Hello,

We run a data-collection service for remote ground sensors. We need a small satellite with folding solar panels, and with each one a wheeled turnover stand on which our hall crew can work on it and test the panels' opening. We plan twelve sets a year.

Each satellite carries two receivers of ours (158 x 176 x 100 mm, 4.2 kg, 28 V and 20 W each) and a flat antenna (344 x 160 x 34 mm, 1.5 kg) that looks at the Earth. It may weigh 60 kg. Folded, with ground covers off, it must fit 850 x 850 mm across and 700 mm along the launch axis.

The launcher offers 24 M6 screws on a 381 mm circle, and a clamp band for a 15° flange. Allow 20 g in any direction and a first lateral mode above 50 Hz. The satellite must be electrically dead until it separates.

In low orbit we need 200 W from new panels facing the sun. A 35-minute eclipse at 100 W may take a quarter of the battery, whose cells must stay above 0 °C while the structure is at -30 °C. The satellite must turn 90° about any axis within a minute, even after one failure in its attitude drive. The panels must open and lock within two minutes, without a hard stop, and report it. We want to repeat that test on the flight unit.

On the stand, one person must be able to turn the folded satellite right round by hand, and it must stay at any angle. Stand and satellite together must pass a door 1 m wide and 2 m high.

A precision machine and sheet-metal shop will build it. It has no carbon laminating, and its lathe can't swing anything as large as the launcher ring. This is a premium product: reliability comes before cost, but twelve a year won't pay for dies or moulds.

Regards,
Spacecraft programme

**Design reasoning**

**What the loads come to**

A folded wing of two panels weighs about 2.3 kg, so 20 g pulls on its holder with 2.3 x 9.81 x 20 = 451 N. For the launcher joint I take 50 kg with its centre 0.3 m from the ring: 9.8 kN and 2.9 kN m. On the ground the panels have to open under their own weight, and this decides how the satellite lies on its stand.

**1. Two panels a side, and one that stays put**

Cells on the body alone are too few. At the density I reach on the fixed panel, the 500 x 527 mm roof would give about 62 W. A single panel a side, 380 mm high, would have to be about 710 mm long to bring the total to 200 W, and only 700 mm are allowed with hinges and launcher ring. So each wing has two panels of 470 x 380 mm, folded cells to cells along the side wall, and a fixed panel covers the front.

The four wing panels give 4 x 2.73 A x 19.2 V = 210 W, and the fixed panel 3 x 0.38 A x 36 V = 41 W. Each panel is 10 mm thick: aluminium skins on a 9 mm honeycomb, since the shop can't laminate carbon. A 0.1 mm polyimide film insulates the cells.

**2. Springs to open, dampers to arrive gently**

A motor would need drive and wiring for one movement in orbit, so each hinge has a torsion spring.

- **Root line:** two springs of 24 N mm a radian, still wound 260° when open, give 218 N mm. I estimate 108 N mm of resistance from friction and wires, a factor of 2.0.
- **Between the panels:** 119 N mm remains at the end, against about 50 N mm.

One wing releases about 1 J, which would otherwise go into the stops. A rotary damper of 3 N m s a radian on each line lets the root reach its stop at 0.218 / 3 = 0.073 rad/s, about 4° a second, before friction.

The pins are 4 mm hardened stainless in bronze bushes. One hinge of a line is located; the other floats 0.6 mm each way. A 60 K difference over the 332 mm between the outer hinges takes 0.46 mm. A spring-loaded pin with a 7° taper wedges each open hinge against its stop.

**3. A cord that can be replaced in the hall**

An explosive bolt would need a new device for every test. I clamp the wing with a polymer cord through nesting 45° cones, at 1 kN against the 451 N load. Eleven disc springs in series shorten by 2.6 mm at that tension, so 0.5 mm of creep still leaves about 800 N. Either of two hot knives cuts the cord, and spring plungers part the cones. A new cord goes in through a window in the base.

**4. A straight path into the launcher ring**

Four 20 mm square longerons join a 12 mm front frame, a 20 mm ribbed deck and a 16 mm base plate. Honeycomb walls close the box and carry shear. The base plate stays solid under the ring. Of the ring's 24 places, 21 take M6 screws that come through the base plate and three take separation switches. The worst screw sees 4 x 2,900 / (21 x 0.381) = 1.45 kN. The ring is 7075 and 406 mm across its flange, so it is milled from plate in two set-ups.

**5. A fourth wheel on the diagonal**

Three reaction wheels lie on x, y and z; the fourth lies on the space diagonal and replaces any one of them. With the wings open the inertia is about 5 kg m². A wheel gives 0.025 N m, of which the diagonal one puts 0.0144 on the lost axis. A 90° turn then takes 2 x √(1.57 x 5 / 0.0144) = 47 s. Three magnetic rods unload the wheels.

In launch the 0.78 kg rotor pulls with 153 N against a 30 N bearing preload. It lifts 0.1 mm, and a collar stops it.

**6. Power that is cut off on the launcher**

Thirty-two 18650 cells, eight in series and four in parallel, hold 28.8 V x 13.2 Ah = 380 Wh. They stand on phenolic feet under a foil blanket. I estimate a loss of 0.13 W/K, so 30 K needs 4 W of the 8 W heater.

A safing plug and three separation switches, all in series, cut battery and arrays off from the bus. From the inner panel on, each pole of a wing has three wires at 5.46 / 3 = 1.8 A, each with its own contact. The leads inside the body form one loom, tied to bonded bases; only slack loops cross the hinges.

**7. A stand that keeps the hinge lines upright**

With level hinge lines, a wing's weight would turn it with 1.25 x 9.81 x 0.255 + 1.05 x 9.81 x 0.747 = 10.8 N m, fifty times what the root springs give. So the satellite lies with its launch axis level and its hinge lines vertical.

It hangs from its ring on a bought slewing drive, whose 78:1 worm holds itself. The drive sits on a steel column behind the body. The front rollers stand 66 mm ahead of the body's middle, so the overhang can't tip the stand forward. The column's foot carries about 400 N m on 39,000 mm³ at its bolt holes: 10 MPa. Two screw jacks park the stand.

**Making twelve sets without dies**

- Structure, hinge halves, wheel housings and trays: milled aluminium. 7075 for hinges, hold-downs and ring; 6061 for most of the rest.
- Pins, bushes, inserts, hold-downs and wheel rotors: turned. Hinge pins, lock pins and wheel spindles are also ground.
- Skins and the stand's steel plates: cut by laser. Stand: welded S235, painted.
- Ground covers: printed in PA12, as a mould wouldn't pay.
- Bought: cells, motors, bearings, dampers, slewing drive, radios and sensors.

**Putting it together, and getting back in**

1. Weld, paint and equip the stand.
2. Bond the panels and walls round their inserts; lay the cells.
3. Build and balance the wheels; build battery and electronics.
4. Equip the deck, add longerons, front frame and fixed panel, then the equipped base plate.
5. Fit the floor and lay the loom while sides and roof are open. Close the sides, then the roof.
6. Ream each hinge half with its seat, dowel it and hang the wings.
7. Bolt on the adapter plate, hoist the satellite onto the stand's guide pins, padlock the crank with the hinge lines upright, and test the opening.

The roof carries no loom ties, so it comes off first for service, once its leads are unplugged outside and freed from the silicone in their bushes.

**Check against the brief**

- Mass, 60 kg: met by estimate, 44 kg without cables and about 3 kg of harness; to be weighed.
- Folded size: met. About 714 mm over the cord tensioners, 762 mm from antenna tip to roof cables, 590 mm long with the switch plungers free.
- Launcher interface, receivers and antenna: met for the 24 M6 threads on 381 mm, two receivers of 158 x 176 x 100 mm and the 344 x 160 mm antenna on the Earth side. The 15° flange is 406 mm across; whether the clamp band takes that has to be asked of you.
- 20 g: the cones stay shut with 800 N against 451 N, a ring screw yields only at 20.1 x 210 = 4.2 kN even in soft A2-50 stainless, and the wheel's 608 bearing is rated for 1.37 kN at rest. The 2 mm cord isn't specified yet: its breaking load, with hitch and splice, must be settled before release. The whole is to be tested.
- 50 Hz: not shown yet. I estimate above 60 Hz; a modal calculation with the folded wings has to support that, and then it is to be tested.
- Dead until separation: met for the bus, which any one pressed plunger cuts off; the leads of the battery, and of any panel in light, stay live as far as their switches.
- 200 W: met by calculation for cells up to 70 °C: about 240 W after the diodes with the cells at 28 °C. At 70 °C each cell loses about 42 x 6.5 mV = 0.27 V, which leaves about 212 W; the panels' temperature in orbit is still to be worked out.
- Eclipse: met, 58 Wh or 15% of the battery. Cell temperature: to be tested.
- 90° in a minute after one failure: partly missed. With one wheel lost it takes 47 s by calculation, but all four wheels are fed by one actuator board, which has no spare. Before release the satellite needs a second board, on a fused switch of its own, that can run all four when the first fails. Still to be worked out are how each wheel takes two feeds without one fault stopping both, and where the board's supply plugs in, as both rows of nine sockets on the power board are full. The model has no second board yet.
- Opening in two minutes without a hard stop: about 75 s, and about 4° a second or less at the stops, by calculation; to be tested. A damper's fluid thickens in the cold, and above 3 x 120 / 75 = 4.8 N m s a radian the two minutes are missed. Its maker must give the value at the coldest opening; if that is higher, the dampers need heaters.
- Report of opening: partly missed. Switches watch only the root hinges, and feel the leaf but not its lock pin; the outer panels show only in the array current. Every hinge must get a switch that its seated lock pin closes, wired in series with its neighbour's because the wing connector has no free contact. It has to feel the pin's tail, since the knurled nut lies close to the leaf even when it holds the pin drawn. Between the panels a drawn tail stands only 10 mm from the side wall when the wing is folded, so switch, holder and wiring still have to be worked out for that gap. The model doesn't have these switches yet.
- Repeatable test: met, if jacks and crank first set the hinge lines upright by a level; it uses up one cord a wing. The root springs' spare 110 N mm allows only 0.11 / 10.8 = 0.01 rad, or 0.6°, of lean.
- Hand turning and holding: met, 78 handwheel turns for a full turn, with the ground lead unplugged and the crank's padlock parked. Even 47 kg a full 0.1 m off the axis would take only 46 / (78 x 0.3) = 2 N m at the handwheel, with the worm at 30% efficiency; the drive's own friction is to be measured.
- Door: met, about 880 mm wide and 1,695 mm high.
- Cost: not costed.

Trade-offs I accept:

- The wings must be folded before the satellite is hoisted or rolled. Hung ring down, an open wing would load each root lock pin with about 770 N at 7 mm radius. On the stand its weight acts at most 15.5 mm from the hinge line, which puts 2.3 x 9.81 x 15.5 / (2 x 7) = 25 N on each pin. But an unlocked wing can swing with up to 10.8 N m and strike the crew, so a padlock blocks the crank, and is opened only when both wings are held folded. Its shackle goes down through the crank's steady arm and between the handwheel's spokes. That leaves at most 120 / 78 = 1.5° of roll, and 10.8 x sin 1.5° = 0.3 N m on a wing. Each stand is delivered with this padlock, whose shackle is 8 mm thick and 80 mm high inside; a second hole in the arm parks it while the crank is free. The model has both holes, but not the loose padlock.
- The folded root springs stand at about 1,190 MPa on the coil's inner side, so relaxation in storage needs a test.
- At full speed and rated torque a wheel needs 27.3 V of the 28 V bus, so a low battery costs top speed.
- One star tracker looks 57° from the payload antenna's axis. The Earth blinds it in that attitude, and the other two serve.

design.py (build123d, millimetres) builds the pieces and their assembly, and ends with product, the parts list, where each made piece names the folder of its shop programs. Its other words: bodies: what moves as one, the first standing still; joins: how the copies of a body hold; joints: a tree, each at 0 in the pose drawn; stops: copies that meet at the end of a range; couples: gears, screws, belts and cables; followers: pushed along until they touch; springs: their two ends; cables: drawn only; order: each copy with the way it comes from, and how far; show: about six seconds of the product at work; yearly: how many are made in a year; spec: the ratings, loads, sizes and flows of such a product; drives: what moves each axis; unit: two parts of one bought reducer or screw; tolerances: datums, sizes and fits that matter, by piece. Part 1 of 5:

FILE: design.py
"""Microsatellite with two spring-deployed solar wings, lying on its turnover stand."""

import math
from collections import defaultdict
from functools import cache

from build123d import *


# Metric threads: pitch, clearance hole, cap head and key. A thread without a lock nut is locked with adhesive, unless it is turned by hand.
PITCH = {2: 0.4, 2.5: 0.45, 3: 0.5, 4: 0.7, 5: 0.8, 6: 1, 8: 1.25, 10: 1.5, 12: 1.75, 20: 2.5}
CLEAR = {2.5: 2.9, 3: 3.4, 4: 4.5, 5: 5.5, 6: 6.6, 10: 11, 12: 13.5}
HEAD = {2.5: 4.5, 3: 5.5, 4: 7, 5: 8.5, 6: 10, 10: 16, 12: 18}
KEY = {2.5: 2, 3: 2.5, 4: 3, 5: 4, 6: 5, 10: 8, 12: 10}
ON = (Align.CENTER, Align.CENTER, Align.MIN)
UNDER = (Align.CENTER, Align.CENTER, Align.MAX)


def corners(x, y):
    return [(x, y), (-x, y), (-x, -y), (x, -y)]


def polar(radius, angle):
    return radius * math.cos(math.radians(angle)), radius * math.sin(math.radians(angle))


def circle_of(radius, count, start=0):
    return [polar(radius, start + 360 * k / count) for k in range(count)]


# Body. x runs along the wings, y back from the cell plane, z up from the body's axis.
AXIS_HEIGHT = 1350
BODY_W, BODY_H, BODY_FRONT = 500, 420, 12
BODY_D = 540
FRAME_T, DECK_T, BASE_T = 12, 20, 16
BODY_REAR = BODY_FRONT + BODY_D
LONGERON, LONGERON_L = 20, BODY_D - FRAME_T - BASE_T
BODY_MID = BODY_FRONT + FRAME_T + LONGERON_L / 2
SKIN_T, CORE_T = 0.5, 9
SANDWICH_T = CORE_T + 2 * SKIN_T
INSERT_D, CABLE_HOLE_D, CABLE_BORE = 12, 18, 14  # a plug passes through a cable bush
INNER_X, INNER_Z = BODY_W / 2 - SANDWICH_T, BODY_H / 2 - SANDWICH_T
LONGERON_X, LONGERON_Z = INNER_X - LONGERON / 2, INNER_Z - LONGERON / 2
DOWEL_IN, DOWEL_D, DOWEL_L = 6, 3, 12
SLOT_TRAVEL, SLOT_PLAY = 1, 0.02  # the second dowel of the ring and of each tracker stands in a slot
WALL_GAP = 0.5
WALL_L = LONGERON_L + BASE_T - 2 * WALL_GAP  # the walls lap the base plate's edges
SIDE_SCREWS, ROOF_SCREWS = (-225, -75, 75, 225), (-215, -85, 85, 215)  # along the longerons
GRID, RIB, POCKET_R, POCKET_FLOOR = 48, 3, 9, 1.5  # equipment grid, M4 at the rib crossings
BASE_SCREWS_X, BASE_SCREWS_Z = [k * GRID for k in range(-3, 4)], [k * GRID for k in range(-2, 3)]  # from the walls into the base plate
DECK_RIM, BASE_RIM, DECK_SEAT = 8, 12, 2  # the deck sits in a slot of each longeron
DECK_WINDOWS = [(-24, -24), (24, -24), (-24, 168), (24, -168), (216, 24), (-216, 24), (216, 126)]  # cable ways
FRAME_WINDOW_X, FRAME_WINDOW_Z, FRAME_RIB, FRAME_WINDOW_R = (78, 233), (62, 181), 10, 12
RING_PCD, RING_BOLTS = 381, 24  # 15 inch launcher interface, 24 x M6
RING_H, RING_WALL, RING_STEP = 30, 13, 360 / RING_BOLTS
RING_LIP, RING_LIP_T, RING_LIP_ANGLE = 6, 3, 15  # flange for the launcher's clamp band
SWITCH_ANGLES = [RING_STEP / 2 + 120 * k for k in range(3)]  # three separation switches stand between the ring's screws
RING_FEET = [polar(RING_PCD / 2, angle) for angle in (RING_STEP * (k + 0.5) for k in range(RING_BOLTS)) if angle not in SWITCH_ANGLES]
PLUNGERS, PLUNGER_D, SWITCH_TRAVEL = [polar(RING_PCD / 2, angle) for angle in SWITCH_ANGLES], 5, 3
RING_DOWELS, RING_DOWEL_D, RING_DOWEL_L = circle_of(RING_PCD / 2, 2, 2.25 * RING_STEP), 5, 16
RING_DOWEL_SEAT = RING_DOWEL_L / 2 + 0.5
RING_SLIP_D, RING_SLIP_L, RING_SLIP_MOUTH = 5.2, 10, 6.2  # for the adapter plate's dowels: no pin stays in the launcher face
HOIST_X = 200  # four M6 in the front frame's edges
TAG_D, TAG_T, TAG_BARREL_D, TAG_BARREL = {3: 6.5, 4: 8}, 0.5, 2.6, (5.5, 10.5)  # M3 and M4 ring lugs of the bonding straps
FRAME_TAG_Z, EARTH_STUD = 62, (0, 0)  # where the root straps meet the front frame, and the supply's minus the base plate

# Solar panels
PANEL_W, PANEL_H, PANEL_GAP, WING_ROOT = 470, 380, 22, 292
INNER_MID = WING_ROOT + PANEL_W / 2
OUTER_MID = INNER_MID + PANEL_W + PANEL_GAP
FIXED_W, FIXED_H = 456, 384
FIXED_SCREWS = corners(205, 184) + corners(FRAME_WINDOW_X[0], FRAME_WINDOW_Z[0])
FACE_SENSOR = (200, 158)
FIXED_LEADS = {156: 174, 94: 223, 31: 195, -31: 195, -94: 223, -156: 174}  # height of the row: where its right end passes the panel
CELL_T, CELL_GAP, CELL_CROP, TAB_T, TAB_W, TAB_L, BUS_W = 0.5, 1.5, 13, 0.1, 8, 4, 5
WING_COLUMNS = {80: (-183.5, 183.5), 60: (-112.5, -51.5, 51.5, 112.5)}  # cell width: middles of its strings
WING_ROWS, SMALL_ROWS, SMALL_STRING_Z = 8, 4, 102
FIXED_ROWS = {156: [(8, -171)], 94: [(1, -171), (2, -107), (4, 48)], 31: [(5, -171), (3, 57)], -31: [(4, -171), (3, 57)],
              -94: [(1, -171), (2, -107), (4, 48)], -156: [(8, -171)]}  # height of the row: cells and left end of each string
FIXED_LINK_X, FIXED_DIODE_IN = -183, 20  # rows are linked in pairs at their left ends: three strings of 15 cells
MARGIN_Z, PANEL_LEAD_D, POTTING_D, POTTING_BORE, BOND_D, BOND_H = 181, 5, 8, 3.6, 5, 1.5
STRING_LEADS = [(198, 150, 1), (104, 150, -1), (40, 52, 1)]  # on each half: where a lead leaves its bus bar, where it passes the panel, and its way behind
CENTRE_LEAD_Z, BOND_X = 27, {1: (190, 112), -1: (190, 112, 88)}  # dabs of silicone hold the wires in the upper and lower margin
DIODE_L, DIODE_W, DIODE_OFF, COLLECTOR_Z, FILM_T = 12, 10, 18, 170, 0.1  # each string has its diode on the panel's back

# Hinges, about their own axis: x outboard, y back
ROOT_X, ROOT_Y, ROOT_Z = 272, 20.5, 98
MID_X, MID_Y, MID_Z = WING_ROOT + PANEL_W + PANEL_GAP / 2, -5, 166
HINGE_H, LUG_T, LUG_R, LEAF_T, LEAF_L = 48, 4.5, 6, 4, 32
CAM_R, CAM_IN, CAM_OUT = 8, 10.6, 18.1
CAM_Z = (CAM_IN + CAM_OUT) / 2
SEAT, STOP, RELIEF_R = 8.5, 4.5, 2.6  # from the axis to the spring seats and to the stop faces
LEAF_SCREWS = [(12, 0), (26, 13), (26, -13)]  # from the panel's edge and the hinge's middle
LEAF_DOWELS, LEAF_DOWEL_D, BRACKET_DOWELS = [(20, 7), (20, -7)], 2.5, (26, 38)  # they keep the two hinges of a line on one axis
BLOCK_L, BLOCK_W = 34, 40
BRACKET_T, BRACKET_L, BRACKET_SCREW_X, BRACKET_SCREW_Z = 6, 42, 32, 10
NOSE_L, NOSE_SCREW_X = 15, 11.5
PIN_D, PIN_PLAY, BUSH_D, BUSH_FLANGE_D, BUSH_FLANGE_T = 4, 0.04, 6, 9, 0.8
CLIP_GROOVE_D, CLIP_T = 3.2, 0.6  # DIN 6799 clip
THRUST_T = 0.5  # washers locate the damped hinge of each line; the other has none, and floats 0.6 each way
PIN_END = 6  # beyond the lugs; it centres the damper
DAMPER_D, DAMPER_L, DAMPER_SHAFT_D = 16, 30, 8  # 3 N m s a radian: a hinge meets its stop at 4 degrees a second or less
DAMPER_ARM, DAMPER_ARM_W, DAMPER_ARM_T, DAMPER_POST_D, DAMPER_POST_H = 17.5, 6, 2, 5, 8
DAMPERS = {"root": (-1, 200, 0), "mid": (1, 65, 115)}  # the hinge's end, and the angles of the lever and of the case's ear
WIRE_D, COIL_R, COIL_PITCH, SPRING_LEG, LEG_LEAN = 1.1, 7, 1.4, 10, 5.6  # 24 N mm a radian at the root, 22 between the panels
ROOT_TURNS, MID_TURNS, ROOT_PRELOAD, MID_PRELOAD = 13.25, 14, 260, 155  # preloads in degrees
LOCK_TIP, LOCK_HEAD_L, LOCK_SPRING_L, LOCK_END, LOCK_STROKE = 6, 9, 10, 27, 2.5
LOCK_SPRING_D, LOCK_WIRE_D, LOCK_STEM_D = 3.7, 0.4, 2.7
LOCK_NOSE, LOCK_TAPER = 3.5, 7  # the nose wedges the hinge against its stop; 7 degrees hold by friction
LOCK_TIP_R = (PIN_D - PIN_PLAY) / 2 - LOCK_NOSE * math.tan(math.radians(LOCK_TAPER))
NOTCH_FLOOR, NOTCH_BACK, NOTCH_BITE = 4.3, 2.2, 0.03  # the flank stands into the pin's way by the play of its guide
LOCK_SLACK, KNOB_H, LOCK_TAIL = 1, 4.6, 8  # the nuts stand clear of the leaf while the pin is seated
LOCK_BOSS_Z = (9, 20)

# Hold-down
HOLD_D, CORD_BORE, CORD_D = 28, 5, 2
HOLD_COLLAR_D, HOLD_BACK = 34, 3
CONE_D, CONE_H = 16, 2.5
KICK_R, KICK_L, KICK_PIN_D, KICK_STROKE, KICK_SUNK = 10.5, 15, 1.8, 1.5, 0.2  # two M4 spring plungers part each release face with 29 N
KICK_MOUTH, KICK_COLLAR_D, KICK_COLLAR_L = 1, 2.5, 2
STOWED_BACK = ROOT_X + ROOT_Y - SANDWICH_T - BODY_W / 2  # from the side wall to the folded wing
HOLD_Y = ROOT_Y + INNER_MID - ROOT_X - BODY_MID
HOLD_FOOT_D, HOLD_FOOT_T, HOLD_SCREWS, KNIFE_Z = 60, 4, corners(16, 16), 17
KNIFE_SEAT, ANCHOR_Z, ANCHOR_D, ANCHOR_L, ANCHOR_WINDOW = HOLD_D / 2 + 4, 9, 4, 24, 9
TENSIONER_L, TENSIONER_BORE, TENSIONER_HEAD_D, TENSIONER_FLOOR, TENSIONER_THREAD = 44, 4.5, 10.6, 2.5, 30
FORK_W, FORK_L = 3, 11  # the cord's eye lies in this slot, round the pin
CORD_PIN_Z, CORD_PIN_D, CORD_PIN_HOLE, CORD_PIN_GRIP, CORD_PIN_END = 4 - TENSIONER_L, 3, 3.1, 8.2, 2
CORD_PIN_HEAD_D, CORD_PIN_HEAD_T, CORD_PIN_GROOVE_D = 5, 1.5, 2.3  # DIN 6799 clip
DISCS, DISC_D, DISC_BORE, DISC_T, DISC_H = 11, 18, 8.2, 1, 1.5  # in series: 1 kN shortens the stack by 2.6
EDGE_STOPS = [(-160, 150), (-160, -150), (170, 150), (170, -150)]
WING_SOCKET, WING_PLUG, KNIFE_LEAD = (-205, 0), (18, 18, 10), (HOLD_Y + 50, 24)

# Reaction wheel
WHEEL_W, WHEEL_H, WHEEL_FEET = 109, 42.5, corners(GRID, GRID)
WHEEL_FLOOR, WHEEL_FLANGE_T, WHEEL_WALL_H, WHEEL_OD, WHEEL_ID = 4, 5, 37.5, 106, 101
WHEEL_LID_SCREWS, WHEEL_EAR_D, WHEEL_EAR_T = circle_of(55.5, 4, 45), 8, 2
WHEEL_BOARD_Z, WHEEL_BOARD_D, WHEEL_BOARD_BORE, WHEEL_PAD_R = 6.5, 99, 43, 44
WHEEL_BOARD_SCREWS = circle_of(WHEEL_PAD_R, 3, 30)
MOTOR_SOCKETS, MOTOR_SOCKET_R = (180, 0), 40  # angles of the sockets for the phases and for the Hall sensors, clear of the stator
DRIVER, DRIVER_FILLER_W = (-20, -30), 16  # a gap filler under the motor's driver takes its heat to the housing's floor
WHEEL_WINDOW_W, WHEEL_WINDOW_Z = 16, (7, 13)
STATOR_D, STATOR_BORE, STATOR_Z, STATOR_H = 65, 36, 15, 12
CARRIER_D, CARRIER_SCREWS = 41, circle_of(17.5, 3, 60)
FLYWHEEL_D, RIM_ID, RIM_Z, WEB_Z, WEB_T, MAGNET_ID = 98, 72, 12.5, 30, 3, 66
TRIM_R, TRIM_HOLES, TRIM_DEPTH = 43, 12, 5
BEARING_BORE, BEARING_D, BEARING_W, BEARING_Z = 8, 22, 7, (9, 24)  # 608 bearings
INNER_SHOULDER_D, OUTER_SHOULDER_D = 11.5, 19
HUB_D, HUB_FLANGE_D, HUB_FLANGE_T, HUB_SCREWS = 27, 36, 3, circle_of(15.5, 4)
HUB_TOP = BEARING_Z[1] + BEARING_W
SPINDLE_FOOT_D, SPINDLE_FOOT_T, SPINDLE_Z, SPINDLE_SCREWS = 29, 3.5, 3, circle_of(10.5, 3)
SPINDLE_D, SPINDLE_TOP = BEARING_BORE - 0.01, WHEEL_H - 3  # g5: both inner rings stand still, and slide on by hand
COLLAR_D, COLLAR_H, WAVE_D, WAVE_BORE, WAVE_GAP, COLLAR_LIFT = 16, 2.2, 12, 8.5, 2.8, 0.1
COVER_BOSS_Z = HUB_TOP + COLLAR_H + WAVE_GAP
SKEW = math.degrees(math.acos(3 ** -0.5))
MOUNT_T, MOUNT_R, MOUNT_W, MOUNT_LEG, MOUNT_EDGE, MOUNT_FIRST, MOUNT_WHEEL, MOUNT_WINDOW = 5, 8, 112, 118, 8, 22, 62, 70
MOUNT_GUSSET_T = 3
UPRIGHT_FEET = [(x, -MOUNT_FIRST - y) for x in (-GRID, GRID) for y in (0, GRID)]
SKEW_FEET = [(x * GRID / 2 ** 0.5, -MOUNT_FIRST - y * GRID * 2 ** 0.5) for x in (-1, 1) for y in (0, 1)]
MOUNTS = {"Upright": (90, UPRIGHT_FEET), "Skew": (SKEW, SKEW_FEET)}

# Magnetic rods, battery and electronics
ROD_D, ROD_L, SADDLE_W, SADDLE_FOOT = 18, 160, 10, 4
CELL_D, CELL_L, CELL_PITCH, SERIES, PARALLEL = 18.4, 65, 20, 8, 4  # 18650 cells
BATTERY_CELLS = [((i - (SERIES - 1) / 2) * CELL_PITCH, (j - (PARALLEL - 1) / 2) * CELL_PITCH) for i in range(SERIES) for j in range(PARALLEL)]
BATTERY_L, BATTERY_W, BATTERY_H, BATTERY_WALL, BATTERY_RECESS = 174, 94, 70, 6, 7
BATTERY_SCREWS, BATTERY_LEADS = corners(82, 42), [(-70, 0), (70, 0)]
BATTERY_TAPS = [((i - SERIES / 2) * CELL_PITCH, CELL_PITCH) for i in range(1, SERIES)]  # a balancing wire from each series strap
STRAP_T, STRAP_W, INSULATOR_T, LID_T = 0.3, 14, 2, 3
PROTECTION, HEATER = (90, 50, 8), (50, 120, 0.5)
BATTERY_FOOT_D, BATTERY_FOOT_H, BLANKET_T, BLANKET_PLAY, BLANKET_SLIT = 12, 6, 2, 0.5, (14, 24)  # the pack loses 0.13 W a kelvin to the structure
BOX_FEET, BOX_L, BOX_W, BOX_FLANGE = corners(2 * GRID, GRID), 206, 110, 4
TRAY_H, TRAY_FLOOR, TRAY_WALL, TRAY_POST_R, TRAY_BOSS_H, TRAY_NOTCH = 23, 2, 2.5, 7, 6, 150
BOARD_L, BOARD_W, BOARD_T = 174, 103, 1.6
BOARD_SCREWS = corners(77, 40) + corners(24, 28)
EARTH_SCREW = BOARD_SCREWS[2]  # the power board's one plated hole
HEAT_SEAT, HEAT_SEAT_R, FILLER_T = [(-78, -5), (-13, -5), (-13, 8), (-36, 8), (-36, 24), (-78, 24)], 4.5, 1  # under the boost stages and the charge switch
PORT_PITCH, PORT_CLEAR = 16, 24
PLUG_W, PLUG_H, PLUG_L = 9, 7, 8
WING_WAYS, WAY_PITCH, WAY_D, ARRAY_PLUG_W = 3, 3, 2, 9.85  # each pole of a wing has three wires and contacts, in a six-way Micro-Fit 3.0
PORTS = {  # the sockets along each board's upper and lower edge
    "Power board": (("left wing", "fixed panel", "right wing", "radio 1", "payload 1", "payload 2", "radio 2", "computer", "actuators"),
                    ("heater", "thermistor", "ground", "battery", "safing", "separation 1", "separation 2", "separation 3", "release")),
    "Actuator board": (("rod 1", "rod 2", "rod 3", "release", "supply", "x wheel", "y wheel", "z wheel", "skew wheel"),
                       ("left knife 1", "left knife 2", "right knife 1", "right knife 2", "left switch 1", "left switch 2", "right switch 1", "right switch 2", "bus")),
    "Computer board": (("navigation", "magnetometer", "sun 1", "supply", "sun 2", "face sun", "roof tracker"),
                       ("gyro", "tracker 1", "tracker 2", "bus", "radio 1", "payload 1", "payload 2", "radio 2", "umbilical")),
}

# Cables
WIRE, WIRE_PITCH, CABLE_BEND = 1.5, 2, 3.6  # the arrays' wire is AWG 20, silver-plated in PTFE, to SAE AS22759/11; bends in diameters
TIE_FOOT, TIE_BRIDGE = (10, 16, 1), (7, 4, 3.5)  # a tie base: along the bundle, across it, and high
BAND_W, BAND_T, BAND_LOCK = 2.5, 1, (4.5, 4.5, 3)  # a cable tie
BUNDLES = (2, 3, 4, 5, 6, 8, 10, 12, 14, 16)  # diameters that the ties close on
LEAD_RISE, BREAK_OUT = 20, 28  # a lead runs straight out of a unit's socket, and leaves its bundle ahead of its plug
COIL_D, COIL_HEIGHT, COIL_TURNS = 136, 635, 4

# Bought units: length, width and height of the case, and the holes of its foot
UNITS = {
    "Payload receiver": (158, 176, 100, corners(1.5 * GRID, 2 * GRID)),
    "Radio": (62, 80, 40, corners(GRID / 2, GRID)),
    "Gyro": (60, 36, 24, corners(GRID / 2, GRID / 2)),
    "Navigation receiver": (36, 56, 20, [(-GRID / 2, 0), (GRID / 2, 0)]),
    "Separation switch": (32, 20, 24, [(-GRID / 2, 0), (GRID / 2, 0)]),
    "Wing socket": (20, 20, 8, [(0, -19), (0, 19)]),
    "Umbilical socket": (20, 20, 8, [(0, -19), (0, 19)]),
    "Navigation antenna": (80, 80, 42, corners(32, 46)),
    "Payload antenna": (344, 160, 34, corners(150, 87)),
    "Sun sensor": (22, 18, 24, [(0, -15), (0, 15)]),
    "Safing socket": (28, 14, 6, [(0, -14), (0, 14)]),
    "Star tracker": (44, 44, 48, corners(15, 28)),
    "Helix antenna": (32, 32, 8, corners(14, 23)),
    "Command antenna": (0, 0, 0, [(0, -41), (0, 41)]),
    "Whip antenna": (16, 16, 12, [(0, -14), (0, 14)]),
}
FOOT_T = 4
TRACKER_AXIS, BAFFLE_D, BAFFLE_L, BAFFLE_THREAD, BAFFLE_STUB = 24, 36, 110, 20, 8
TRACKER_DOWELS, TRACKER_TILT = [(7, 28), (-7, -28)], 12  # the roof tracker is tilted, so that roof and wing lie under its field
WEDGE_T, WEDGE_FLOOR, WEDGE_FEET = 10, 3, [(x, y) for x in (-16, 8) for y in (-15, 15)]
HELIX_D, HELIX_L, CANT = 32, 220, 22
COMMAND_D, COMMAND_TOP_D, COMMAND_H = 66, 40, 56
COVER_WALL, COVER_PLAY, THUMB_L, THUMB_Z = 1.6, 0.6, 10, 7
MOUTH, MOUTH_ANGLE = 1.5, 30  # lead-in of each cover
POST_D, POST_H = 14, 22
OUTRIGGER_L, OUTRIGGER_W, OUTRIGGER_H, OUTRIGGER_FEET, OUTRIGGER_SENSOR = 78, 30, 15, [(0, -8), (0, 8)], -60
MAGNETOMETER_W, MAGNETOMETER_H, MAGNETOMETER_TOP, MAGNETOMETER_SCREWS = 28, 22, 6, [(0, -8), (0, 8)]
HANGER_W, HANGER_H, HANGER_T, HANGER_TRACKER = 76, 138, 12, 100
HANGER_FOOT_W, HANGER_FOOT_T, HANGER_FEET = 68, 8, corners(28, 26)
TRACKER_TURNS = (-33, 176)  # of the two hanging trackers, on the hanger's two faces

# Where units stand: on the base plate and deck as seen from the front, on the walls from their middles
ON_BASE = {"Stack": Pos(GRID, 2 * GRID), "Battery": Pos(-GRID, -2 * GRID)}
RADIOS, NAVIGATOR = [Pos(-3.5 * GRID, GRID), Pos(3.5 * GRID, -2 * GRID)], Pos(-1.5 * GRID, 0)
SWITCHES = [Rot(0, 0, angle) * Pos(RING_PCD / 2, 0) * Rot(0, 0, 90) for angle in SWITCH_ANGLES]
PAYLOADS = [Pos(-2.5 * GRID, 0), Pos(2.5 * GRID, 0)]
GYRO, FLAT_WHEEL, DECK_ROD = Pos(-GRID / 2, GRID / 2), Pos(-2 * GRID, -2 * GRID), Pos(3.5 * GRID, -2 * GRID) * Rot(0, 0, 90)
UPRIGHT_MOUNTS = [Pos(-2 * GRID, 2 * GRID) * Rot(0, 0, -90) * Pos(0, MOUNT_FIRST), Pos(GRID, -2 * GRID) * Pos(0, MOUNT_FIRST)]
SKEW_MOUNT = Pos(2 * GRID, GRID) * Rot(0, 0, -45) * Pos(0, MOUNT_FIRST + GRID / 2 ** 0.5)
ON_ROOF = [("Navigation antenna", Pos(-168, -20)), ("Safing socket", Pos(184, -184)),
           ("Sun sensor", Pos(120, -232)), ("Sun sensor", Pos(168, -232)), ("Command antenna", Pos(190, 150)), ("Whip antenna", Pos(200, 40))]
THERMISTORS = [(85, -70), (57, -70)]
ROOF_TRACKER, UMBILICAL = Pos(160, -120), (10, 150)
POSTS, OUTRIGGER = [(84, -238), (217, -238)], Pos(-234, -239)
ROOF_LEADS = [(-168, 48), (206, -120), (144, -184), (150, 85), (-200, -195)]
UNDER_FLOOR = [("Umbilical socket", Pos(*UMBILICAL)), ("Payload antenna", Pos(0, -130)), ("Helix antenna", Pos(18, 30))]  # the floor is the roof turned over about y
HANGER = Pos(-145, 152) * Rot(0, 0, 180)
FLOOR_RODS = [Pos(0, -190), Pos(180, -120) * Rot(0, 0, 90)]
FLOOR_LEADS = [(-40, 20), (-85, 110), UMBILICAL]
SADDLE_FEET = corners(GRID, GRID / 2)

# Stand, from the floor
LEG_X, LEG_W, LEG_H, LEG_WALL, TUBE_R, LEG_TOP, LEG_FRONT, LEG_L = 265, 80, 60, 4, 6, 90, 265, 770
LEG_BOLTS, CAP_T = (400, 855), 4
PAD_W, PAD_T = 28, 12  # tapped pads inside the tubes
BEAM_W, BEAM_Y, BEAM_WALL = 140, 818, 5
ARM_WALL, ARM_R = 6, 8
ARM_H, ARM_FRONT, ARM_L, CASTOR_Y, CASTOR_FEET = 40, 990, 160, 1108, corners(26, 22)
CASTOR_D, CASTOR_W, CASTOR_TRAIL = 65, 24, 20
ROLLER_D, ROLLER_W, ROLLER_Y, CHEEK_T = 80, 66, 216, 5
JACK_X, JACK_Y, JACK_LUG_Z, JACK_LUG_W, JACK_LUG_T, JACK_L, JACK_RAISED = 358, 830, 64, 50, 20, 125, 20
HANDWHEEL_D, HANDWHEEL_BORE, HANDWHEEL_HUB_D, HANDWHEEL_HUB_L, CROSS_PIN_D = 160, 14, 28, 22, 4
PLATE_T = 15
COLUMN_W, COLUMN_FRONT, COLUMN_D, COLUMN_TOP = 190, 778, 100, 1540
COLUMN_Y = COLUMN_FRONT + COLUMN_D / 2
COLUMN_BOLT_Y, COLUMN_BOLT_Z, FOOT_BOLT_X, FOOT_L = 30, (155, 198, 241), (135, 165), 90
GUSSET_T, GUSSET_TOP = 10, 470
TIE_H, TIE_T, TIES = 180, 6, [(815, 212), (860, 620), (860, 1030)]
SHROUD_T, SHROUD_FRONT, SHROUD_Z, SHROUD_DEEP, SHROUD_SHALLOW, SHROUD_STEP = 1.5, 755, (255, 1070), 75, 20, 475
SHROUD_SCREW_Y, SHROUD_SCREW_Z = 805, [525 + 42 * k for k in range(12)]
EARTH_BLOCK_Z, EARTH_BLOCK, EARTH_POST_D, EARTH_POST_L, EARTH_POST_Z = SHROUD_SCREW_Z[3:5], (16, 56, 3), 8, 40, 10  # under two of the shroud's screws
HANDLE_D, HANDLE_WALL, HANDLE_X, HANDLE_Y, HANDLE_Z, HANDLE_R = 30, 2, 225, (856, 1026), 780, 50
FACE_R, FACE_W, FACE_CORNER, ADAPTER_T, ROTARY_T, FACE_BORE = 345, 430, 110, 15, 20, 160
FACE_BOLTS = [p for start in (68, 90, 112) for p in circle_of(325, 2, start)]
GUIDE_PINS, GUIDE_D, GUIDE_L = circle_of(150, 2), 12, 40  # the hoisted satellite slides onto these, and hangs there for its bolts
ADAPTER_Y = BODY_REAR + RING_H
SLEW_Y, SLEW_L, SLEW_D, SLEW_HUB_D, SLEW_BOLTS, SLEW_RATIO = ADAPTER_Y + ADAPTER_T + ROTARY_T, 90, 440, 340, circle_of(135, 6, 30), 78
SLEW_DOWELS, SLEW_DOWEL_D, SLEW_DOWEL_L, WASHER_T = circle_of(135, 2), 8, 30, 2.5
WORM_X, WORM_Y, WORM_D, WORM_L = -235, 50, 48, 300
HEAD_W, HEAD_H = 320, 380
CRANK_TURN = -72
CRANK_D, CRANK_Z, STEADY_Z, STEADY_T, STEADY_BUSH_D = 22, 645, 675, 10, 28
PADLOCK_HOLE = 10  # for a loose padlock with a shackle 8 thick and 80 high: it blocks the crank unless both wings are held folded
PADLOCK_HOLES = [(8, 56), (45, 150)]  # in the steady arm: over the gaps between the handwheel's spokes, and clear of the wheel for parking


def half_section(*points):
    """Half the section of a round piece, from (radius, z) or (radius, z, chamfer)."""
    outline = []
    for k, (r, z, *cut) in enumerate(points):
        here = Vector(r, z)
        sides = [Vector(*points[(k + step) % len(points)][:2]) for step in (-1, 1)]
        outline += [here + (side - here).normalized() * cut[0] for side in sides] if cut else [here]
    with BuildSketch(Plane.XZ) as section:
        with BuildLine():
            Polyline(*outline, close=True)
        make_face()
    return section.sketch


def on_plane(z, points):
    return Locations(*[(x, y, z) for x, y in points])


def drill(d, depth):
    Cylinder(d / 2, depth, align=UNDER, mode=Mode.SUBTRACT)


def tap_blind(d, depth):
    """A thread of that depth, in a core hole three pitches deeper."""
    drill(d, depth)
    drill(round(d - PITCH[d], 1), depth + 3 * PITCH[d])


def dowel_slot(place, d):
    """The seat of a pair's second dowel. It points across the origin at the first, so it clocks the piece and leaves their distance free."""
    with BuildSketch() as slot:
        with Locations(place):
            SlotCenterToCenter(SLOT_TRAVEL, d + SLOT_PLAY, rotation=math.degrees(math.atan2(place[1], place[0])))
    return slot.sketch


def feet(place, holes):
    """Where the holes of a unit's foot fall on what it stands on."""
    return [(round(p.X, 3), round(p.Y, 3)) for p in ((place * Pos(x, y)).position for x, y in holes)]


def from_behind(points):
    return [(-x, y) for x, y in points]


def port_place(board, name):
    """Where a socket lies along a board, and on which edge."""
    edge, names = next((edge, names) for edge, names in zip((1, -1), PORTS[board]) if name in names)
    return (names.index(name) - (len(names) - 1) / 2) * PORT_PITCH, edge


def between(x0, x1, y0, y1, mode=Mode.ADD):
    with Locations(((x0 + x1) / 2, (y0 + y1) / 2)):
        Rectangle(x1 - x0, y1 - y0, mode=mode)


def near(sketch, *points):
    return [sketch.vertices().sort_by_distance((*p, 0))[0] for p in points]


# ---- Standard parts ----

@cache
def make_cap_screw(d, length):
    with BuildPart() as screw:
        revolve(half_section((0, -length), (d / 2, -length, d / 10), (d / 2, 0), (HEAD[d] / 2, 0), (HEAD[d] / 2, d), (0, d)), Axis.Z)
        with BuildSketch(Plane.XY.offset(d)) as socket:
            RegularPolygon(KEY[d] / 2, 6, major_radius=False)
        extrude(socket.sketch, -d / 2, mode=Mode.SUBTRACT)
    return screw.part


@cache
def make_countersunk_screw(d, length):
    with BuildPart() as screw:
        revolve(half_section((0, -length), (d / 2, -length, d / 10), (d / 2, -0.62 * d), (1.12 * d, 0), (0, 0)), Axis.Z)
    return screw.part


@cache
def make_set_screw(d, length):
    with BuildPart() as screw:
        revolve(half_section((0, -length), (d / 2, -length, d / 8), (d / 2, 0), (0, 0)), Axis.Z)
        with BuildSketch() as socket:
            RegularPolygon(d / 4, 6, major_radius=False)
        extrude(socket.sketch, -d / 2, mode=Mode.SUBTRACT)
    return screw.part


@cache
def make_nut(d, flats, height):
    with BuildPart() as nut:
        with BuildSketch():
            RegularPolygon(flats / 2, 6, major_radius=False)
            Circle(d / 2, mode=Mode.SUBTRACT)
        extrude(amount=height)
    return nut.part


@cache
def make_lock_nut(d, flats, height):
    with BuildPart() as nut:
        add(make_nut(d, flats, 0.75 * height))
        revolve(half_section((d / 2, 0.75 * height), (0.47 * flats, 0.75 * height), (0.4 * flats, height), (d / 2, height)), Axis.Z)
    return nut.part


@cache
def make_knurled_nut():
    with BuildPart() as nut:
        revolve(half_section((1, 0), (2, 0), (2, KNOB_H - 2), (4, KNOB_H - 2), (4, KNOB_H), (1, KNOB_H)), Axis.Z)
    return nut.part


@cache
def make_thumb_screw():
    with BuildPart() as screw:
        revolve(half_section((0, -THUMB_L), (1.5, -THUMB_L, 0.3), (1.5, 0), (6, 0, 0.3), (6, 2.5, 0.3), (0, 2.5)), Axis.Z)
    return screw.part


@cache
def make_heat_set_insert():
    with BuildPart() as insert:
        Cylinder(2, 4, align=UNDER)
        Hole(3 / 2)
    return insert.part


@cache
def make_ring(outside, bore, height):
    with BuildPart() as ring:
        Cylinder(outside / 2, height, align=ON)
        Hole(bore / 2)
    return ring.part


@cache
def make_dowel(d, length):
    with BuildPart() as dowel:
        revolve(half_section((0, 0), (d / 2, 0, d / 10), (d / 2, length, d / 10), (0, length)), Axis.Z)
    return dowel.part


@cache
def make_spring_pin(length):
    with BuildPart() as pin:
        add(make_dowel(CROSS_PIN_D, length))
        Hole(CROSS_PIN_D / 2 - 0.8)
    return pin.part


@cache
def make_clip(groove, outside, mouth):
    with BuildPart() as clip:
        with BuildSketch():
            Circle(outside / 2)
            Circle(groove / 2, mode=Mode.SUBTRACT)
            between(0, outside, -mouth / 2, mouth / 2, Mode.SUBTRACT)
        extrude(amount=CLIP_T)
    return clip.part


@cache
def make_ring_lug(d):  # its barrel points along +x
    start, end = TAG_BARREL
    with BuildPart() as lug:
        with BuildSketch():
            Circle(TAG_D[d] / 2)
            between(0, end, -TAG_BARREL_D / 2, TAG_BARREL_D / 2)
            Circle(d / 2 + 0.15, mode=Mode.SUBTRACT)
        extrude(amount=TAG_T)
        with BuildSketch(Plane.YZ.offset(start)):
            with Locations((0, TAG_BARREL_D / 2 + 0.1)):
                Circle(TAG_BARREL_D / 2 - 0.1)
        extrude(amount=end - start)
    return lug.part


# ---- Structure: the plates lie in XY, with +z toward the front ----

def grid_pockets(half_x, half_y, leave_out=()):
    """The pockets of a ribbed plate, inside a rim. The corners stay solid for the longerons."""
    with BuildSketch() as pockets:
        for i in range(-5, 5):
            for j in range(-4, 4):
                if (i in (-5, 4) and j in (-4, 3)) or ((i + 0.5) * GRID, (j + 0.5) * GRID) in leave_out:
                    continue
                x0, x1 = max(i * GRID + RIB / 2, -half_x), min((i + 1) * GRID - RIB / 2, half_x)
                y0, y1 = max(j * GRID + RIB / 2, -half_y), min((j + 1) * GRID - RIB / 2, half_y)
                with Locations(((x0 + x1) / 2, (y0 + y1) / 2)):
                    RectangleRounded(x1 - x0, y1 - y0, POCKET_R)
    return pockets.sketch


def longeron_seats(outer_z, inner_z):
    """Counterbored M6 and a dowel hole at each corner of an end plate."""
    out = 1 if outer_z > inner_z else -1
    with Locations(*[Plane((x, y, outer_z), z_dir=(0, 0, out)) for x, y in corners(LONGERON_X, LONGERON_Z)]):
        drill(11, abs(outer_z - inner_z) - 5.5)
        Hole(CLEAR[6] / 2)
    with Locations(*[Plane((x, y, inner_z), z_dir=(0, 0, -out)) for x, y in corners(LONGERON_X - DOWEL_IN, LONGERON_Z - DOWEL_IN)]):
        drill(DOWEL_D, 6.5)


BASE_HOLES = ([p for place in ON_BASE.values() for p in feet(place, BOX_FEET)] + [p for place in RADIOS for p in feet(place, UNITS["Radio"][3])]
              + [p for place in SWITCHES for p in feet(place, UNITS["Separation switch"][3])] + feet(NAVIGATOR, UNITS["Navigation receiver"][3]))
DECK_HOLES = ([p for place in PAYLOADS for p in feet(place, UNITS["Payload receiver"][3])] + feet(GYRO, UNITS["Gyro"][3]) + feet(FLAT_WHEEL, WHEEL_FEET)
              + [p for place in UPRIGHT_MOUNTS for p in feet(place, UPRIGHT_FEET)] + feet(SKEW_MOUNT, SKEW_FEET) + feet(DECK_ROD, SADDLE_FEET))
ROOT_FEET = [(side * (ROOT_X - BRACKET_SCREW_X), up * ROOT_Z + dz) for side in (-1, 1) for up in (-1, 1) for dz in (-BRACKET_SCREW_Z, BRACKET_SCREW_Z)]
ROOT_DOWELS = [p for x in BRACKET_DOWELS for p in corners(ROOT_X - x, ROOT_Z)]


@cache
def make_base_plate():  # the grid's cells under the ring stay solid
    cells = [((i + 0.5) * GRID, (j + 0.5) * GRID) for i in range(-5, 5) for j in range(-4, 4)]
    land = [(x, y) for x, y in cells if math.hypot(abs(x) - GRID / 2, abs(y) - GRID / 2) < (RING_PCD + RING_WALL) / 2
            and math.hypot(abs(x) + GRID / 2, abs(y) + GRID / 2) > (RING_PCD - RING_WALL) / 2]
    with BuildPart() as plate:
        Box(2 * INNER_X, 2 * INNER_Z, BASE_T, align=ON)
        extrude(grid_pockets(INNER_X - BASE_RIM, INNER_Z - BASE_RIM, land), BASE_T - POCKET_FLOOR, mode=Mode.SUBTRACT)
        longeron_seats(0, BASE_T)
        with on_plane(0, [*BASE_HOLES, EARTH_STUD]):
            Hole(4 / 2)
        with on_plane(BASE_T, RING_FEET):
            CounterBoreHole(CLEAR[6] / 2, 5.5, 7)
        with on_plane(0, PLUNGERS):
            Hole(CLEAR[PLUNGER_D] / 2)
        with on_plane(RING_DOWEL_SEAT, RING_DOWELS[:1]):
            drill(RING_DOWEL_D, BASE_T)
        extrude(dowel_slot(RING_DOWELS[1], RING_DOWEL_D), RING_DOWEL_SEAT, mode=Mode.SUBTRACT)
        with Locations(*[Plane((side * INNER_X, y, BASE_T / 2), z_dir=(side, 0, 0)) for side in (-1, 1) for y in BASE_SCREWS_Z],
                       *[Plane((x, up * INNER_Z, BASE_T / 2), z_dir=(0, up, 0)) for up in (-1, 1) for x in BASE_SCREWS_X]):
            tap_blind(4, 8)
    return plate.part


@cache
def make_deck():
    seat = LONGERON_X - LONGERON / 2 + DECK_SEAT
    with BuildPart() as deck:
        with BuildSketch():
            Rectangle(2 * INNER_X, 2 * INNER_Z)
            with Locations(*corners(seat + LONGERON / 2 + 1, LONGERON_Z + 0.5)):
                Rectangle(LONGERON + 2, LONGERON + 2, mode=Mode.SUBTRACT)
            with Locations(*corners(seat, LONGERON_Z - LONGERON / 2 - 0.5)):
                Circle(4.5, mode=Mode.SUBTRACT)  # relief for the longeron's edge
            with Locations(*DECK_WINDOWS):
                RectangleRounded(30, 30, POCKET_R, mode=Mode.SUBTRACT)
        extrude(amount=DECK_T)
        extrude(Pos(0, 0, POCKET_FLOOR) * grid_pockets(INNER_X - DECK_RIM, INNER_Z - DECK_RIM), DECK_T, mode=Mode.SUBTRACT)
        with on_plane(0, DECK_HOLES):
            Hole(4 / 2)
        with Locations(*[Plane((x, y, DECK_T / 2), z_dir=(x, 0, 0)) for x, y in corners(INNER_X, GRID)],
                       *[Plane((x, y, DECK_T / 2), z_dir=(0, y, 0)) for x, y in corners(2 * GRID, INNER_Z)]):
            tap_blind(4, 8)
        with Locations(*[Plane((x, y, DECK_T / 2), z_dir=(x, 0, 0)) for x, y in corners(seat, LONGERON_Z)]):
            tap_blind(5, 15)
    return deck.part


@cache
def make_front_frame():
    with BuildPart() as frame:
        with BuildSketch():
            Rectangle(BODY_W, BODY_H)
            xs, zs = ([-b, -a, a, b] for a, b in (FRAME_WINDOW_X, FRAME_WINDOW_Z))
            for x0, x1 in zip(xs, xs[1:]):
                for z0, z1 in zip(zs, zs[1:]):
                    with Locations(((x0 + x1) / 2, (z0 + z1) / 2)):
                        RectangleRounded(x1 - x0 - FRAME_RIB, z1 - z0 - FRAME_RIB, FRAME_WINDOW_R, mode=Mode.SUBTRACT)
        extrude(amount=FRAME_T)
        longeron_seats(FRAME_T, 0)
        with on_plane(0, FIXED_SCREWS):
            Hole(CLEAR[4] / 2)
        with on_plane(0, ROOT_FEET):
            Hole(4 / 2)
        with on_plane(FRAME_T, ROOT_DOWELS):
            drill(DOWEL_D, DOWEL_L - BRACKET_T + 0.5)
        with Locations(*[Plane((x, y, FRAME_T / 2), z_dir=(0, y, 0)) for x, y in corners(HOIST_X, BODY_H / 2)]):
            tap_blind(6, 12)  # on four hoist rings it hangs level, ring down; on the upper two and the adapter plate's it lies as on the stand
        with Locations(*[Plane((x, y, FRAME_T / 2), z_dir=(x, 0, 0)) for x, y in corners(BODY_W / 2, FRAME_TAG_Z)]):
            tap_blind(3, 8)
    return frame.part


@cache
def make_longeron():  # along z, +x toward the side wall and +y toward the roof or floor
    with BuildPart() as bar:
        Box(LONGERON, LONGERON, LONGERON_L)
        for end in (-1, 1):
            with Locations(Plane((0, 0, end * LONGERON_L / 2), z_dir=(0, 0, end))):
                tap_blind(6, 16)
            with Locations(Plane((-DOWEL_IN, -DOWEL_IN, end * LONGERON_L / 2), z_dir=(0, 0, end))):
                drill(DOWEL_D, DOWEL_L / 2)
        with Locations(*[Plane((LONGERON / 2, 0, z), z_dir=(1, 0, 0)) for z in SIDE_SCREWS], *[Plane((0, LONGERON / 2, z), z_dir=(0, 1, 0)) for z in ROOF_SCREWS]):
            tap_blind(4, 8)
        with Locations(Plane((LONGERON / 2, 0, 0), z_dir=(1, 0, 0))):
            drill(10, 6)
            Hole(CLEAR[5] / 2)
        with BuildSketch(Plane.XZ) as slot:
            mouth, floor, half = -LONGERON / 2, DECK_SEAT - LONGERON / 2, DECK_T / 2 + 0.05
            Polygon((mouth, -half - 0.5), (mouth + 0.5, -half), (floor, -half), (floor, half), (mouth + 0.5, half), (mouth, half + 0.5), align=None)
        extrude(slot.sketch, LONGERON, both=True, mode=Mode.SUBTRACT)
    return bar.part


@cache
def make_separation_ring():  # the launcher's ring, with its clamp band and push-off springs, presses the plungers in this face
    inside, outside, lip = (RING_PCD - RING_WALL) / 2, (RING_PCD + RING_WALL) / 2, RING_H - RING_LIP_T
    root = lip - RING_LIP * math.tan(math.radians(RING_LIP_ANGLE))
    with BuildPart() as ring:
        revolve(half_section((inside, 0), (outside, 0), (outside, root), (outside + RING_LIP, lip), (outside + RING_LIP, RING_H), (inside, RING_H)), Axis.Z)
        with Locations(*[Plane((x, y, 0), z_dir=(0, 0, -1)) for x, y in from_behind(RING_FEET)]):
            tap_blind(6, 13)
        with on_plane(RING_H, circle_of(RING_PCD / 2, RING_BOLTS)):
            tap_blind(6, 14)
        with on_plane(0, from_behind(PLUNGERS)):
            Hole(CLEAR[PLUNGER_D] / 2)
        with on_plane(0, from_behind(RING_DOWELS)):
            Hole(RING_DOWEL_D / 2)
        with on_plane(RING_H, from_behind(RING_DOWELS)):
            drill(RING_SLIP_D, RING_SLIP_L)
            Cone(0, RING_SLIP_MOUTH / 2, RING_SLIP_MOUTH / 2, align=UNDER, mode=Mode.SUBTRACT)
    return ring.part


# ---- Honeycomb walls: size, and holes for fixing screws, tapped inserts and cables ----

BASE_ROW = (LONGERON_L + BASE_T) / 2
ROOF_FIXINGS = [(side * LONGERON_X, y) for side in (-1, 1) for y in ROOF_SCREWS] + [(-2 * GRID, 0), (2 * GRID, 0)] + [(x, BASE_ROW) for x in BASE_SCREWS_X]

WALLS = {
    "Side": ((WALL_L, 2 * (INNER_Z - WALL_GAP)), [(y, up * LONGERON_Z) for up in (-1, 1) for y in SIDE_SCREWS] + [(0, -GRID), (0, GRID)] + [(BASE_ROW, z) for z in BASE_SCREWS_Z],
             feet(Pos(HOLD_Y, 0), HOLD_SCREWS) + EDGE_STOPS + feet(Pos(*WING_SOCKET), UNITS["Wing socket"][3]), [WING_SOCKET, KNIFE_LEAD]),
    "Roof": ((BODY_W, WALL_L), ROOF_FIXINGS, [p for name, place in ON_ROOF for p in feet(place, UNITS[name][3])] + POSTS + feet(OUTRIGGER, OUTRIGGER_FEET)
             + feet(ROOF_TRACKER, WEDGE_FEET), ROOF_LEADS),
    "Floor": ((BODY_W, WALL_L), ROOF_FIXINGS, [p for name, place in UNDER_FLOOR for p in feet(place, UNITS[name][3])] + feet(HANGER, HANGER_FEET)
              + [p for place in FLOOR_RODS for p in feet(place, SADDLE_FEET)], FLOOR_LEADS),
}


def perforated(size, thickness, *holes, middle=(0, 0)):
    """A rectangular layer of a sandwich, with (diameter, places) for each size of hole."""
    with BuildPart() as layer:
        with BuildSketch():
            with Locations(middle):
                Rectangle(*size)
            for d, places in holes:
                with Locations(*places):
                    Circle(d / 2, mode=Mode.SUBTRACT)
        extrude(amount=thickness)
    return layer.part


def wall_layer(wall, thickness, screw_hole):
    """A wall's origin lies over the deck."""
    size, fixings, tapped, leads = WALLS[wall]
    return perforated(size, thickness, (screw_hole, fixings + tapped), (CABLE_HOLE_D, leads), middle=(BASE_T / 2, 0) if wall == "Side" else (0, BASE_T / 2))


@cache
def make_wall_skin(wall):
    return wall_layer(wall, SKIN_T, CLEAR[4])


@cache
def make_wall_core(wall):
    return wall_layer(wall, CORE_T, INSERT_D + 0.1)


@cache
def make_insert(bore):  # a spool: the potting fills its waist
    r, waist = INSERT_D / 2, 4
    with BuildPart() as insert:
        revolve(half_section((bore / 2, 0), (r, 0), (r, 2), (waist, 2), (waist, CORE_T - 2), (r, CORE_T - 2), (r, CORE_T), (bore / 2, CORE_T)), Axis.Z)
    return insert.part


@cache
def make_cable_bush():
    r, bore, under = CABLE_HOLE_D / 2 - 0.05, CABLE_BORE / 2, -SANDWICH_T - 1
    with BuildPart() as bush:
        revolve(half_section((bore, under), (r, under, 0.5), (r, 0), (CABLE_HOLE_D / 2 + 2, 0), (CABLE_HOLE_D / 2 + 2, 1.5, 0.5), (bore, 1.5, 0.5)), Axis.Z)
    return bush.part


# ---- Solar panels: +z is the cell side, +x outboard ----

WING_STRINGS = [(0, 0, 1)] + [tuple(side * v for v in lead) for lead in STRING_LEADS for side in (-1, 1)]
PANEL_LEADS = [(x, end * MARGIN_Z) for x in sorted({hole for _, hole, _ in WING_STRINGS}) for end in (-1, 1)] + [(0, -CENTRE_LEAD_Z), (0, CENTRE_LEAD_Z)]
FIXED_HOLES = [(x, z) for z, x in FIXED_LEADS.items()]
POTTING = {"Wing": (PANEL_LEADS, [(side * x, end * MARGIN_Z) for end, places in BOND_X.items() for x in places for side in (-1, 1)]),
           "Fixed": (FIXED_HOLES, [(FIXED_LINK_X, z) for z in FIXED_ROWS])}
HINGE_BLOCKS = {"Inner": [Pos(-PANEL_W / 2, z) for z in (-ROOT_Z, ROOT_Z)] + [Pos(PANEL_W / 2, z) * Rot(0, 0, 180) for z in (-MID_Z, MID_Z)],
                "Outer": [Pos(-PANEL_W / 2, z) for z in (-MID_Z, MID_Z)]}
BLOCK_SET_IN = 1  # the core covers the blocks at the panel's edge


@cache
def make_wing_face(thickness=SKIN_T - FILM_T):
    """The skin under the cells, or the film that insulates them from it."""
    return perforated((PANEL_W, PANEL_H), thickness, (HOLD_D + 0.1, [(0, 0)]), (PANEL_LEAD_D, PANEL_LEADS))


@cache
def make_wing_back_skin(panel):
    screws = [p for place in HINGE_BLOCKS[panel] for p in feet(place, LEAF_SCREWS + LEAF_DOWELS)]
    return perforated((PANEL_W, PANEL_H), SKIN_T, (HOLD_D + 0.1, [(0, 0)]), (PANEL_LEAD_D, PANEL_LEADS), (CLEAR[3], screws))


@cache
def make_wing_core(panel):
    with BuildPart() as core:
        add(perforated((PANEL_W, PANEL_H), CORE_T, (HOLD_D + 0.1, [(0, 0)]), (PANEL_LEAD_D, PANEL_LEADS)))
        with Locations(*[place * Pos(BLOCK_SET_IN + BLOCK_L / 2, 0) for place in HINGE_BLOCKS[panel]]):
            Box(BLOCK_L + 0.2, BLOCK_W + 0.2, CORE_T, align=ON, mode=Mode.SUBTRACT)
    return core.part


@cache
def make_hinge_block():  # a jig holds it by its dowel holes while the panel cures; silver epoxy on bare lands bonds it to both skins
    with BuildPart() as block:
        with BuildSketch():
            with Locations((BLOCK_SET_IN + BLOCK_L / 2, 0)):
                RectangleRounded(BLOCK_L, BLOCK_W, 2)
        extrude(amount=CORE_T)
        with on_plane(0, LEAF_SCREWS):
            Hole(3 / 2)
        with on_plane(0, LEAF_DOWELS):
            Hole(LEAF_DOWEL_D / 2)
    return block.part


@cache
def make_fixed_face(thickness=SKIN_T - FILM_T):
    return perforated((FIXED_W, FIXED_H), thickness, (PANEL_LEAD_D, FIXED_HOLES + [FACE_SENSOR]))


@cache
def make_fixed_back_skin():
    return perforated((FIXED_W, FIXED_H), SKIN_T, (PANEL_LEAD_D, FIXED_HOLES + [FACE_SENSOR]), (CLEAR[4], FIXED_SCREWS))


@cache
def make_fixed_core():
    return perforated((FIXED_W, FIXED_H), CORE_T, (PANEL_LEAD_D, FIXED_HOLES + [FACE_SENSOR]), (INSERT_D + 0.1, FIXED_SCREWS))


@cache
def make_panel_spacer():
    return make_ring(INSERT_D, CLEAR[4], BODY_FRONT - SANDWICH_T)


def string_length(height, count):
    return count * (height + CELL_GAP) - CELL_GAP


@cache
def make_string_cells(width, height, count):
    """Cells with their cover glass, in series along y. The 80 x 40 cell has two cropped corners."""
    with BuildPart() as cells:
        with BuildSketch() as cell:
            Rectangle(width, height)
            if width == 80:
                chamfer(cell.vertices().group_by(Axis.Y)[0], CELL_CROP)
        one = extrude(amount=CELL_T, mode=Mode.PRIVATE)
        with GridLocations(0, height + CELL_GAP, 1, count):
            add(one)
    return cells.part


@cache
def make_string_silver(width, height, count):
    """The silver of the same string: tabs from cell to cell, a bus bar at each end, and corner diodes."""
    pitch, half = height + CELL_GAP, string_length(height, count) / 2
    with BuildPart() as silver:
        with BuildSketch(Plane.XY.offset(CELL_T)) as tabs:
            with GridLocations(20, pitch, min(width // 20, 3), count + 1):
                Rectangle(TAB_W, TAB_L)
        extrude(tabs.sketch, TAB_T)
        with BuildSketch() as bars:
            with Locations(*[(0, end * (half + 0.5 + BUS_W / 2)) for end in (-1, 1)]):
                Rectangle(width, BUS_W)
            if width == 80:
                with Locations(*[(-width / 2, k * pitch - half) for k in range(count)]):
                    Polygon((0, 0), (CELL_CROP - 1, 0), (0, CELL_CROP - 1), align=None)
        extrude(bars.sketch, CELL_T)
    return silver.part


@cache
def make_blocking_diode():
    with BuildPart() as diode:
        Box(DIODE_L, DIODE_W, 1.5, align=ON)
    return diode.part


@cache
def make_potting(panel):
    """White silicone: it lines the holes that the wires pass, and lies in dabs under the wires."""
    holes, dabs = POTTING[panel]
    with BuildPart() as silicone:
        with on_plane(0, holes):
            Cylinder(POTTING_D / 2, BOND_H, align=ON)
            Cylinder(PANEL_LEAD_D / 2, SANDWICH_T, align=UNDER)
            Hole(POTTING_BORE / 2)
        with on_plane(0, dabs):
            Cylinder(BOND_D / 2, BOND_H, align=ON)
        if panel == "Fixed":
            with Locations((*FACE_SENSOR, -SANDWICH_T)):  # under the sun sensor
                add(make_ring(PANEL_LEAD_D, POTTING_BORE, SANDWICH_T))
    return silicone.part


@cache
def make_face_sensor():
    with BuildPart() as sensor:
        Box(26, 26, 5, align=ON)
        with Locations((0, 0, 5)):
            drill(8, 1)
    return sensor.part


# ---- Hinges: the axis is z, +x outboard, +y back ----

def spring_slot(half, x0, x1, y0, y1):
    """Clears the middle of a hinge half, and leaves its two lugs."""
    with Locations(((x0 + x1) / 2, (y0 + y1) / 2, 0)):
        Box(x1 - x0, y1 - y0, 2 * half, mode=Mode.SUBTRACT)


def lock_bore(way):
    """Guide for the lock pin, and the hole for its tail."""
    with Locations(Plane((0, 0, CAM_Z), z_dir=[-v for v in way])):
        drill(PIN_D, LOCK_TIP + LOCK_HEAD_L + LOCK_SPRING_L)
        drill(2.2, LOCK_END)


def leaf_holes(edge, side, back):
    for d, places in ((CLEAR[3], LEAF_SCREWS), (LEAF_DOWEL_D, LEAF_DOWELS)):
        with Locations(*[Plane((side * (edge + e), back, z), z_dir=(0, 1, 0)) for e, z in places]):
            drill(d, LEAF_T)


def lock_notch(turn):
    """Runs through a cam's upper lobe. Its one flank has the pin's taper, and its back stands clear."""
    mouth = CAM_R + 0.4
    flank = [(u, LOCK_TIP_R + (u - LOCK_TIP) * math.tan(math.radians(LOCK_TAPER)) - NOTCH_BITE) for u in (mouth, NOTCH_FLOOR)]
    with BuildSketch(Plane.XY.offset(CAM_IN).rotated((0, 0, turn))) as notch:
        Polygon((NOTCH_FLOOR, -NOTCH_BACK), (mouth, -NOTCH_BACK), *flank, align=None)
        fillet(notch.vertices().group_by(Axis.X)[0], 1.1)
    return notch.sketch


def damper_seats(line):
    """The end faces of a hinge's cam half and lock half, on its axis, with +x along the damper's lever and along its ear."""
    end, *angles = DAMPERS[line]
    return [Plane((0, 0, end * z), x_dir=(*polar(1, angle), 0), z_dir=(0, 0, end)).location for z, angle in zip((CAM_OUT, HINGE_H / 2), angles)]


DAMPER_THREADS = {line: [seat * Pos(DAMPER_ARM, 0) for seat in damper_seats(line)] for line in DAMPERS}
ROOT_EDGE, ROOT_BACK = WING_ROOT - ROOT_X, SANDWICH_T - ROOT_Y
MID_EDGE, MID_BACK = PANEL_GAP / 2, SANDWICH_T - MID_Y


@cache
def make_root_bracket():
    """Cam half of a root hinge. It hugs the front frame's edge; its noses carry the stop screw and the switch."""
    wall, front = BODY_W / 2 - ROOT_X, -SEAT - BRACKET_T
    with BuildPart() as bracket:
        with BuildSketch() as side:
            Polygon((-BRACKET_L, front), (NOSE_L, front), (NOSE_L, -STOP - 1), (0, -STOP - 1), (0, 0), (wall, 0), (wall, -SEAT), (-BRACKET_L, -SEAT), align=None)
            Circle(CAM_R)
            fillet(near(side, (6, -STOP - 1), (-CAM_R, 0)), 2.5)
        extrude(amount=CAM_OUT, both=True)
        spring_slot(CAM_IN, wall, NOSE_L, -SEAT, CAM_R)
        spring_slot(CAM_IN, -STOP, NOSE_L, front, 0)
        Hole(BUSH_D / 2)
        extrude(lock_notch(0), CAM_OUT - CAM_IN, mode=Mode.SUBTRACT)
        with Locations(*[Plane((-BRACKET_SCREW_X, front, z), z_dir=(0, -1, 0)) for z in (-BRACKET_SCREW_Z, BRACKET_SCREW_Z)]):
            Hole(CLEAR[4] / 2)
        with Locations(*[Plane((NOSE_SCREW_X, front, z), z_dir=(0, -1, 0)) for z in (-CAM_Z, CAM_Z)]):
            drill(4, -front - STOP)
        with Locations(*[Plane((-x, front, 0), z_dir=(0, -1, 0)) for x in BRACKET_DOWELS]):
            drill(DOWEL_D, BRACKET_T)
        with Locations(DAMPER_THREADS["root"][0]):
            drill(2.5, CAM_OUT - CAM_IN)
    return bracket.part


@cache
def make_root_leaf():
    """Lock half of a root hinge, on the back of the inner panel."""
    back, step, end, reach = ROOT_BACK + LEAF_T, ROOT_EDGE - 1, ROOT_EDGE + LEAF_L, SPRING_LEG + 1
    with BuildPart() as leaf:
        with BuildSketch() as side:
            Polygon((0, -STOP), (step, -STOP), (step, ROOT_BACK), (end, ROOT_BACK), (end, back), (LOCK_END, back), (LOCK_END, STOP), (SEAT + LEAF_T, STOP),
                    (SEAT + LEAF_T, reach), (SEAT, reach), (SEAT, STOP), (0, STOP), align=None)
            Circle(LUG_R)
            fillet(near(side, (step, -STOP), (SEAT + LEAF_T, STOP), (4, -STOP)), 3.2)
        extrude(amount=HINGE_H / 2, both=True)
        spring_slot(HINGE_H / 2 - LUG_T, -LUG_R, SEAT, -LUG_R, reach)
        with BuildSketch(Plane.XY.offset(HINGE_H / 2 - LUG_T)) as lug:
            Polygon((0, -STOP), (SEAT, -STOP), (SEAT, reach), polar(LUG_R, 120), align=None)
        extrude(lug.sketch, LUG_T)
        extrude(mirror(lug.sketch, Plane.XY, mode=Mode.PRIVATE), LUG_T, dir=(0, 0, -1))
        Hole(PIN_D / 2)
        lock_bore((1, 0, 0))
        leaf_holes(ROOT_EDGE, 1, back)
        with Locations(DAMPER_THREADS["root"][1]):
            tap_blind(2.5, 7.5)
    return leaf.part
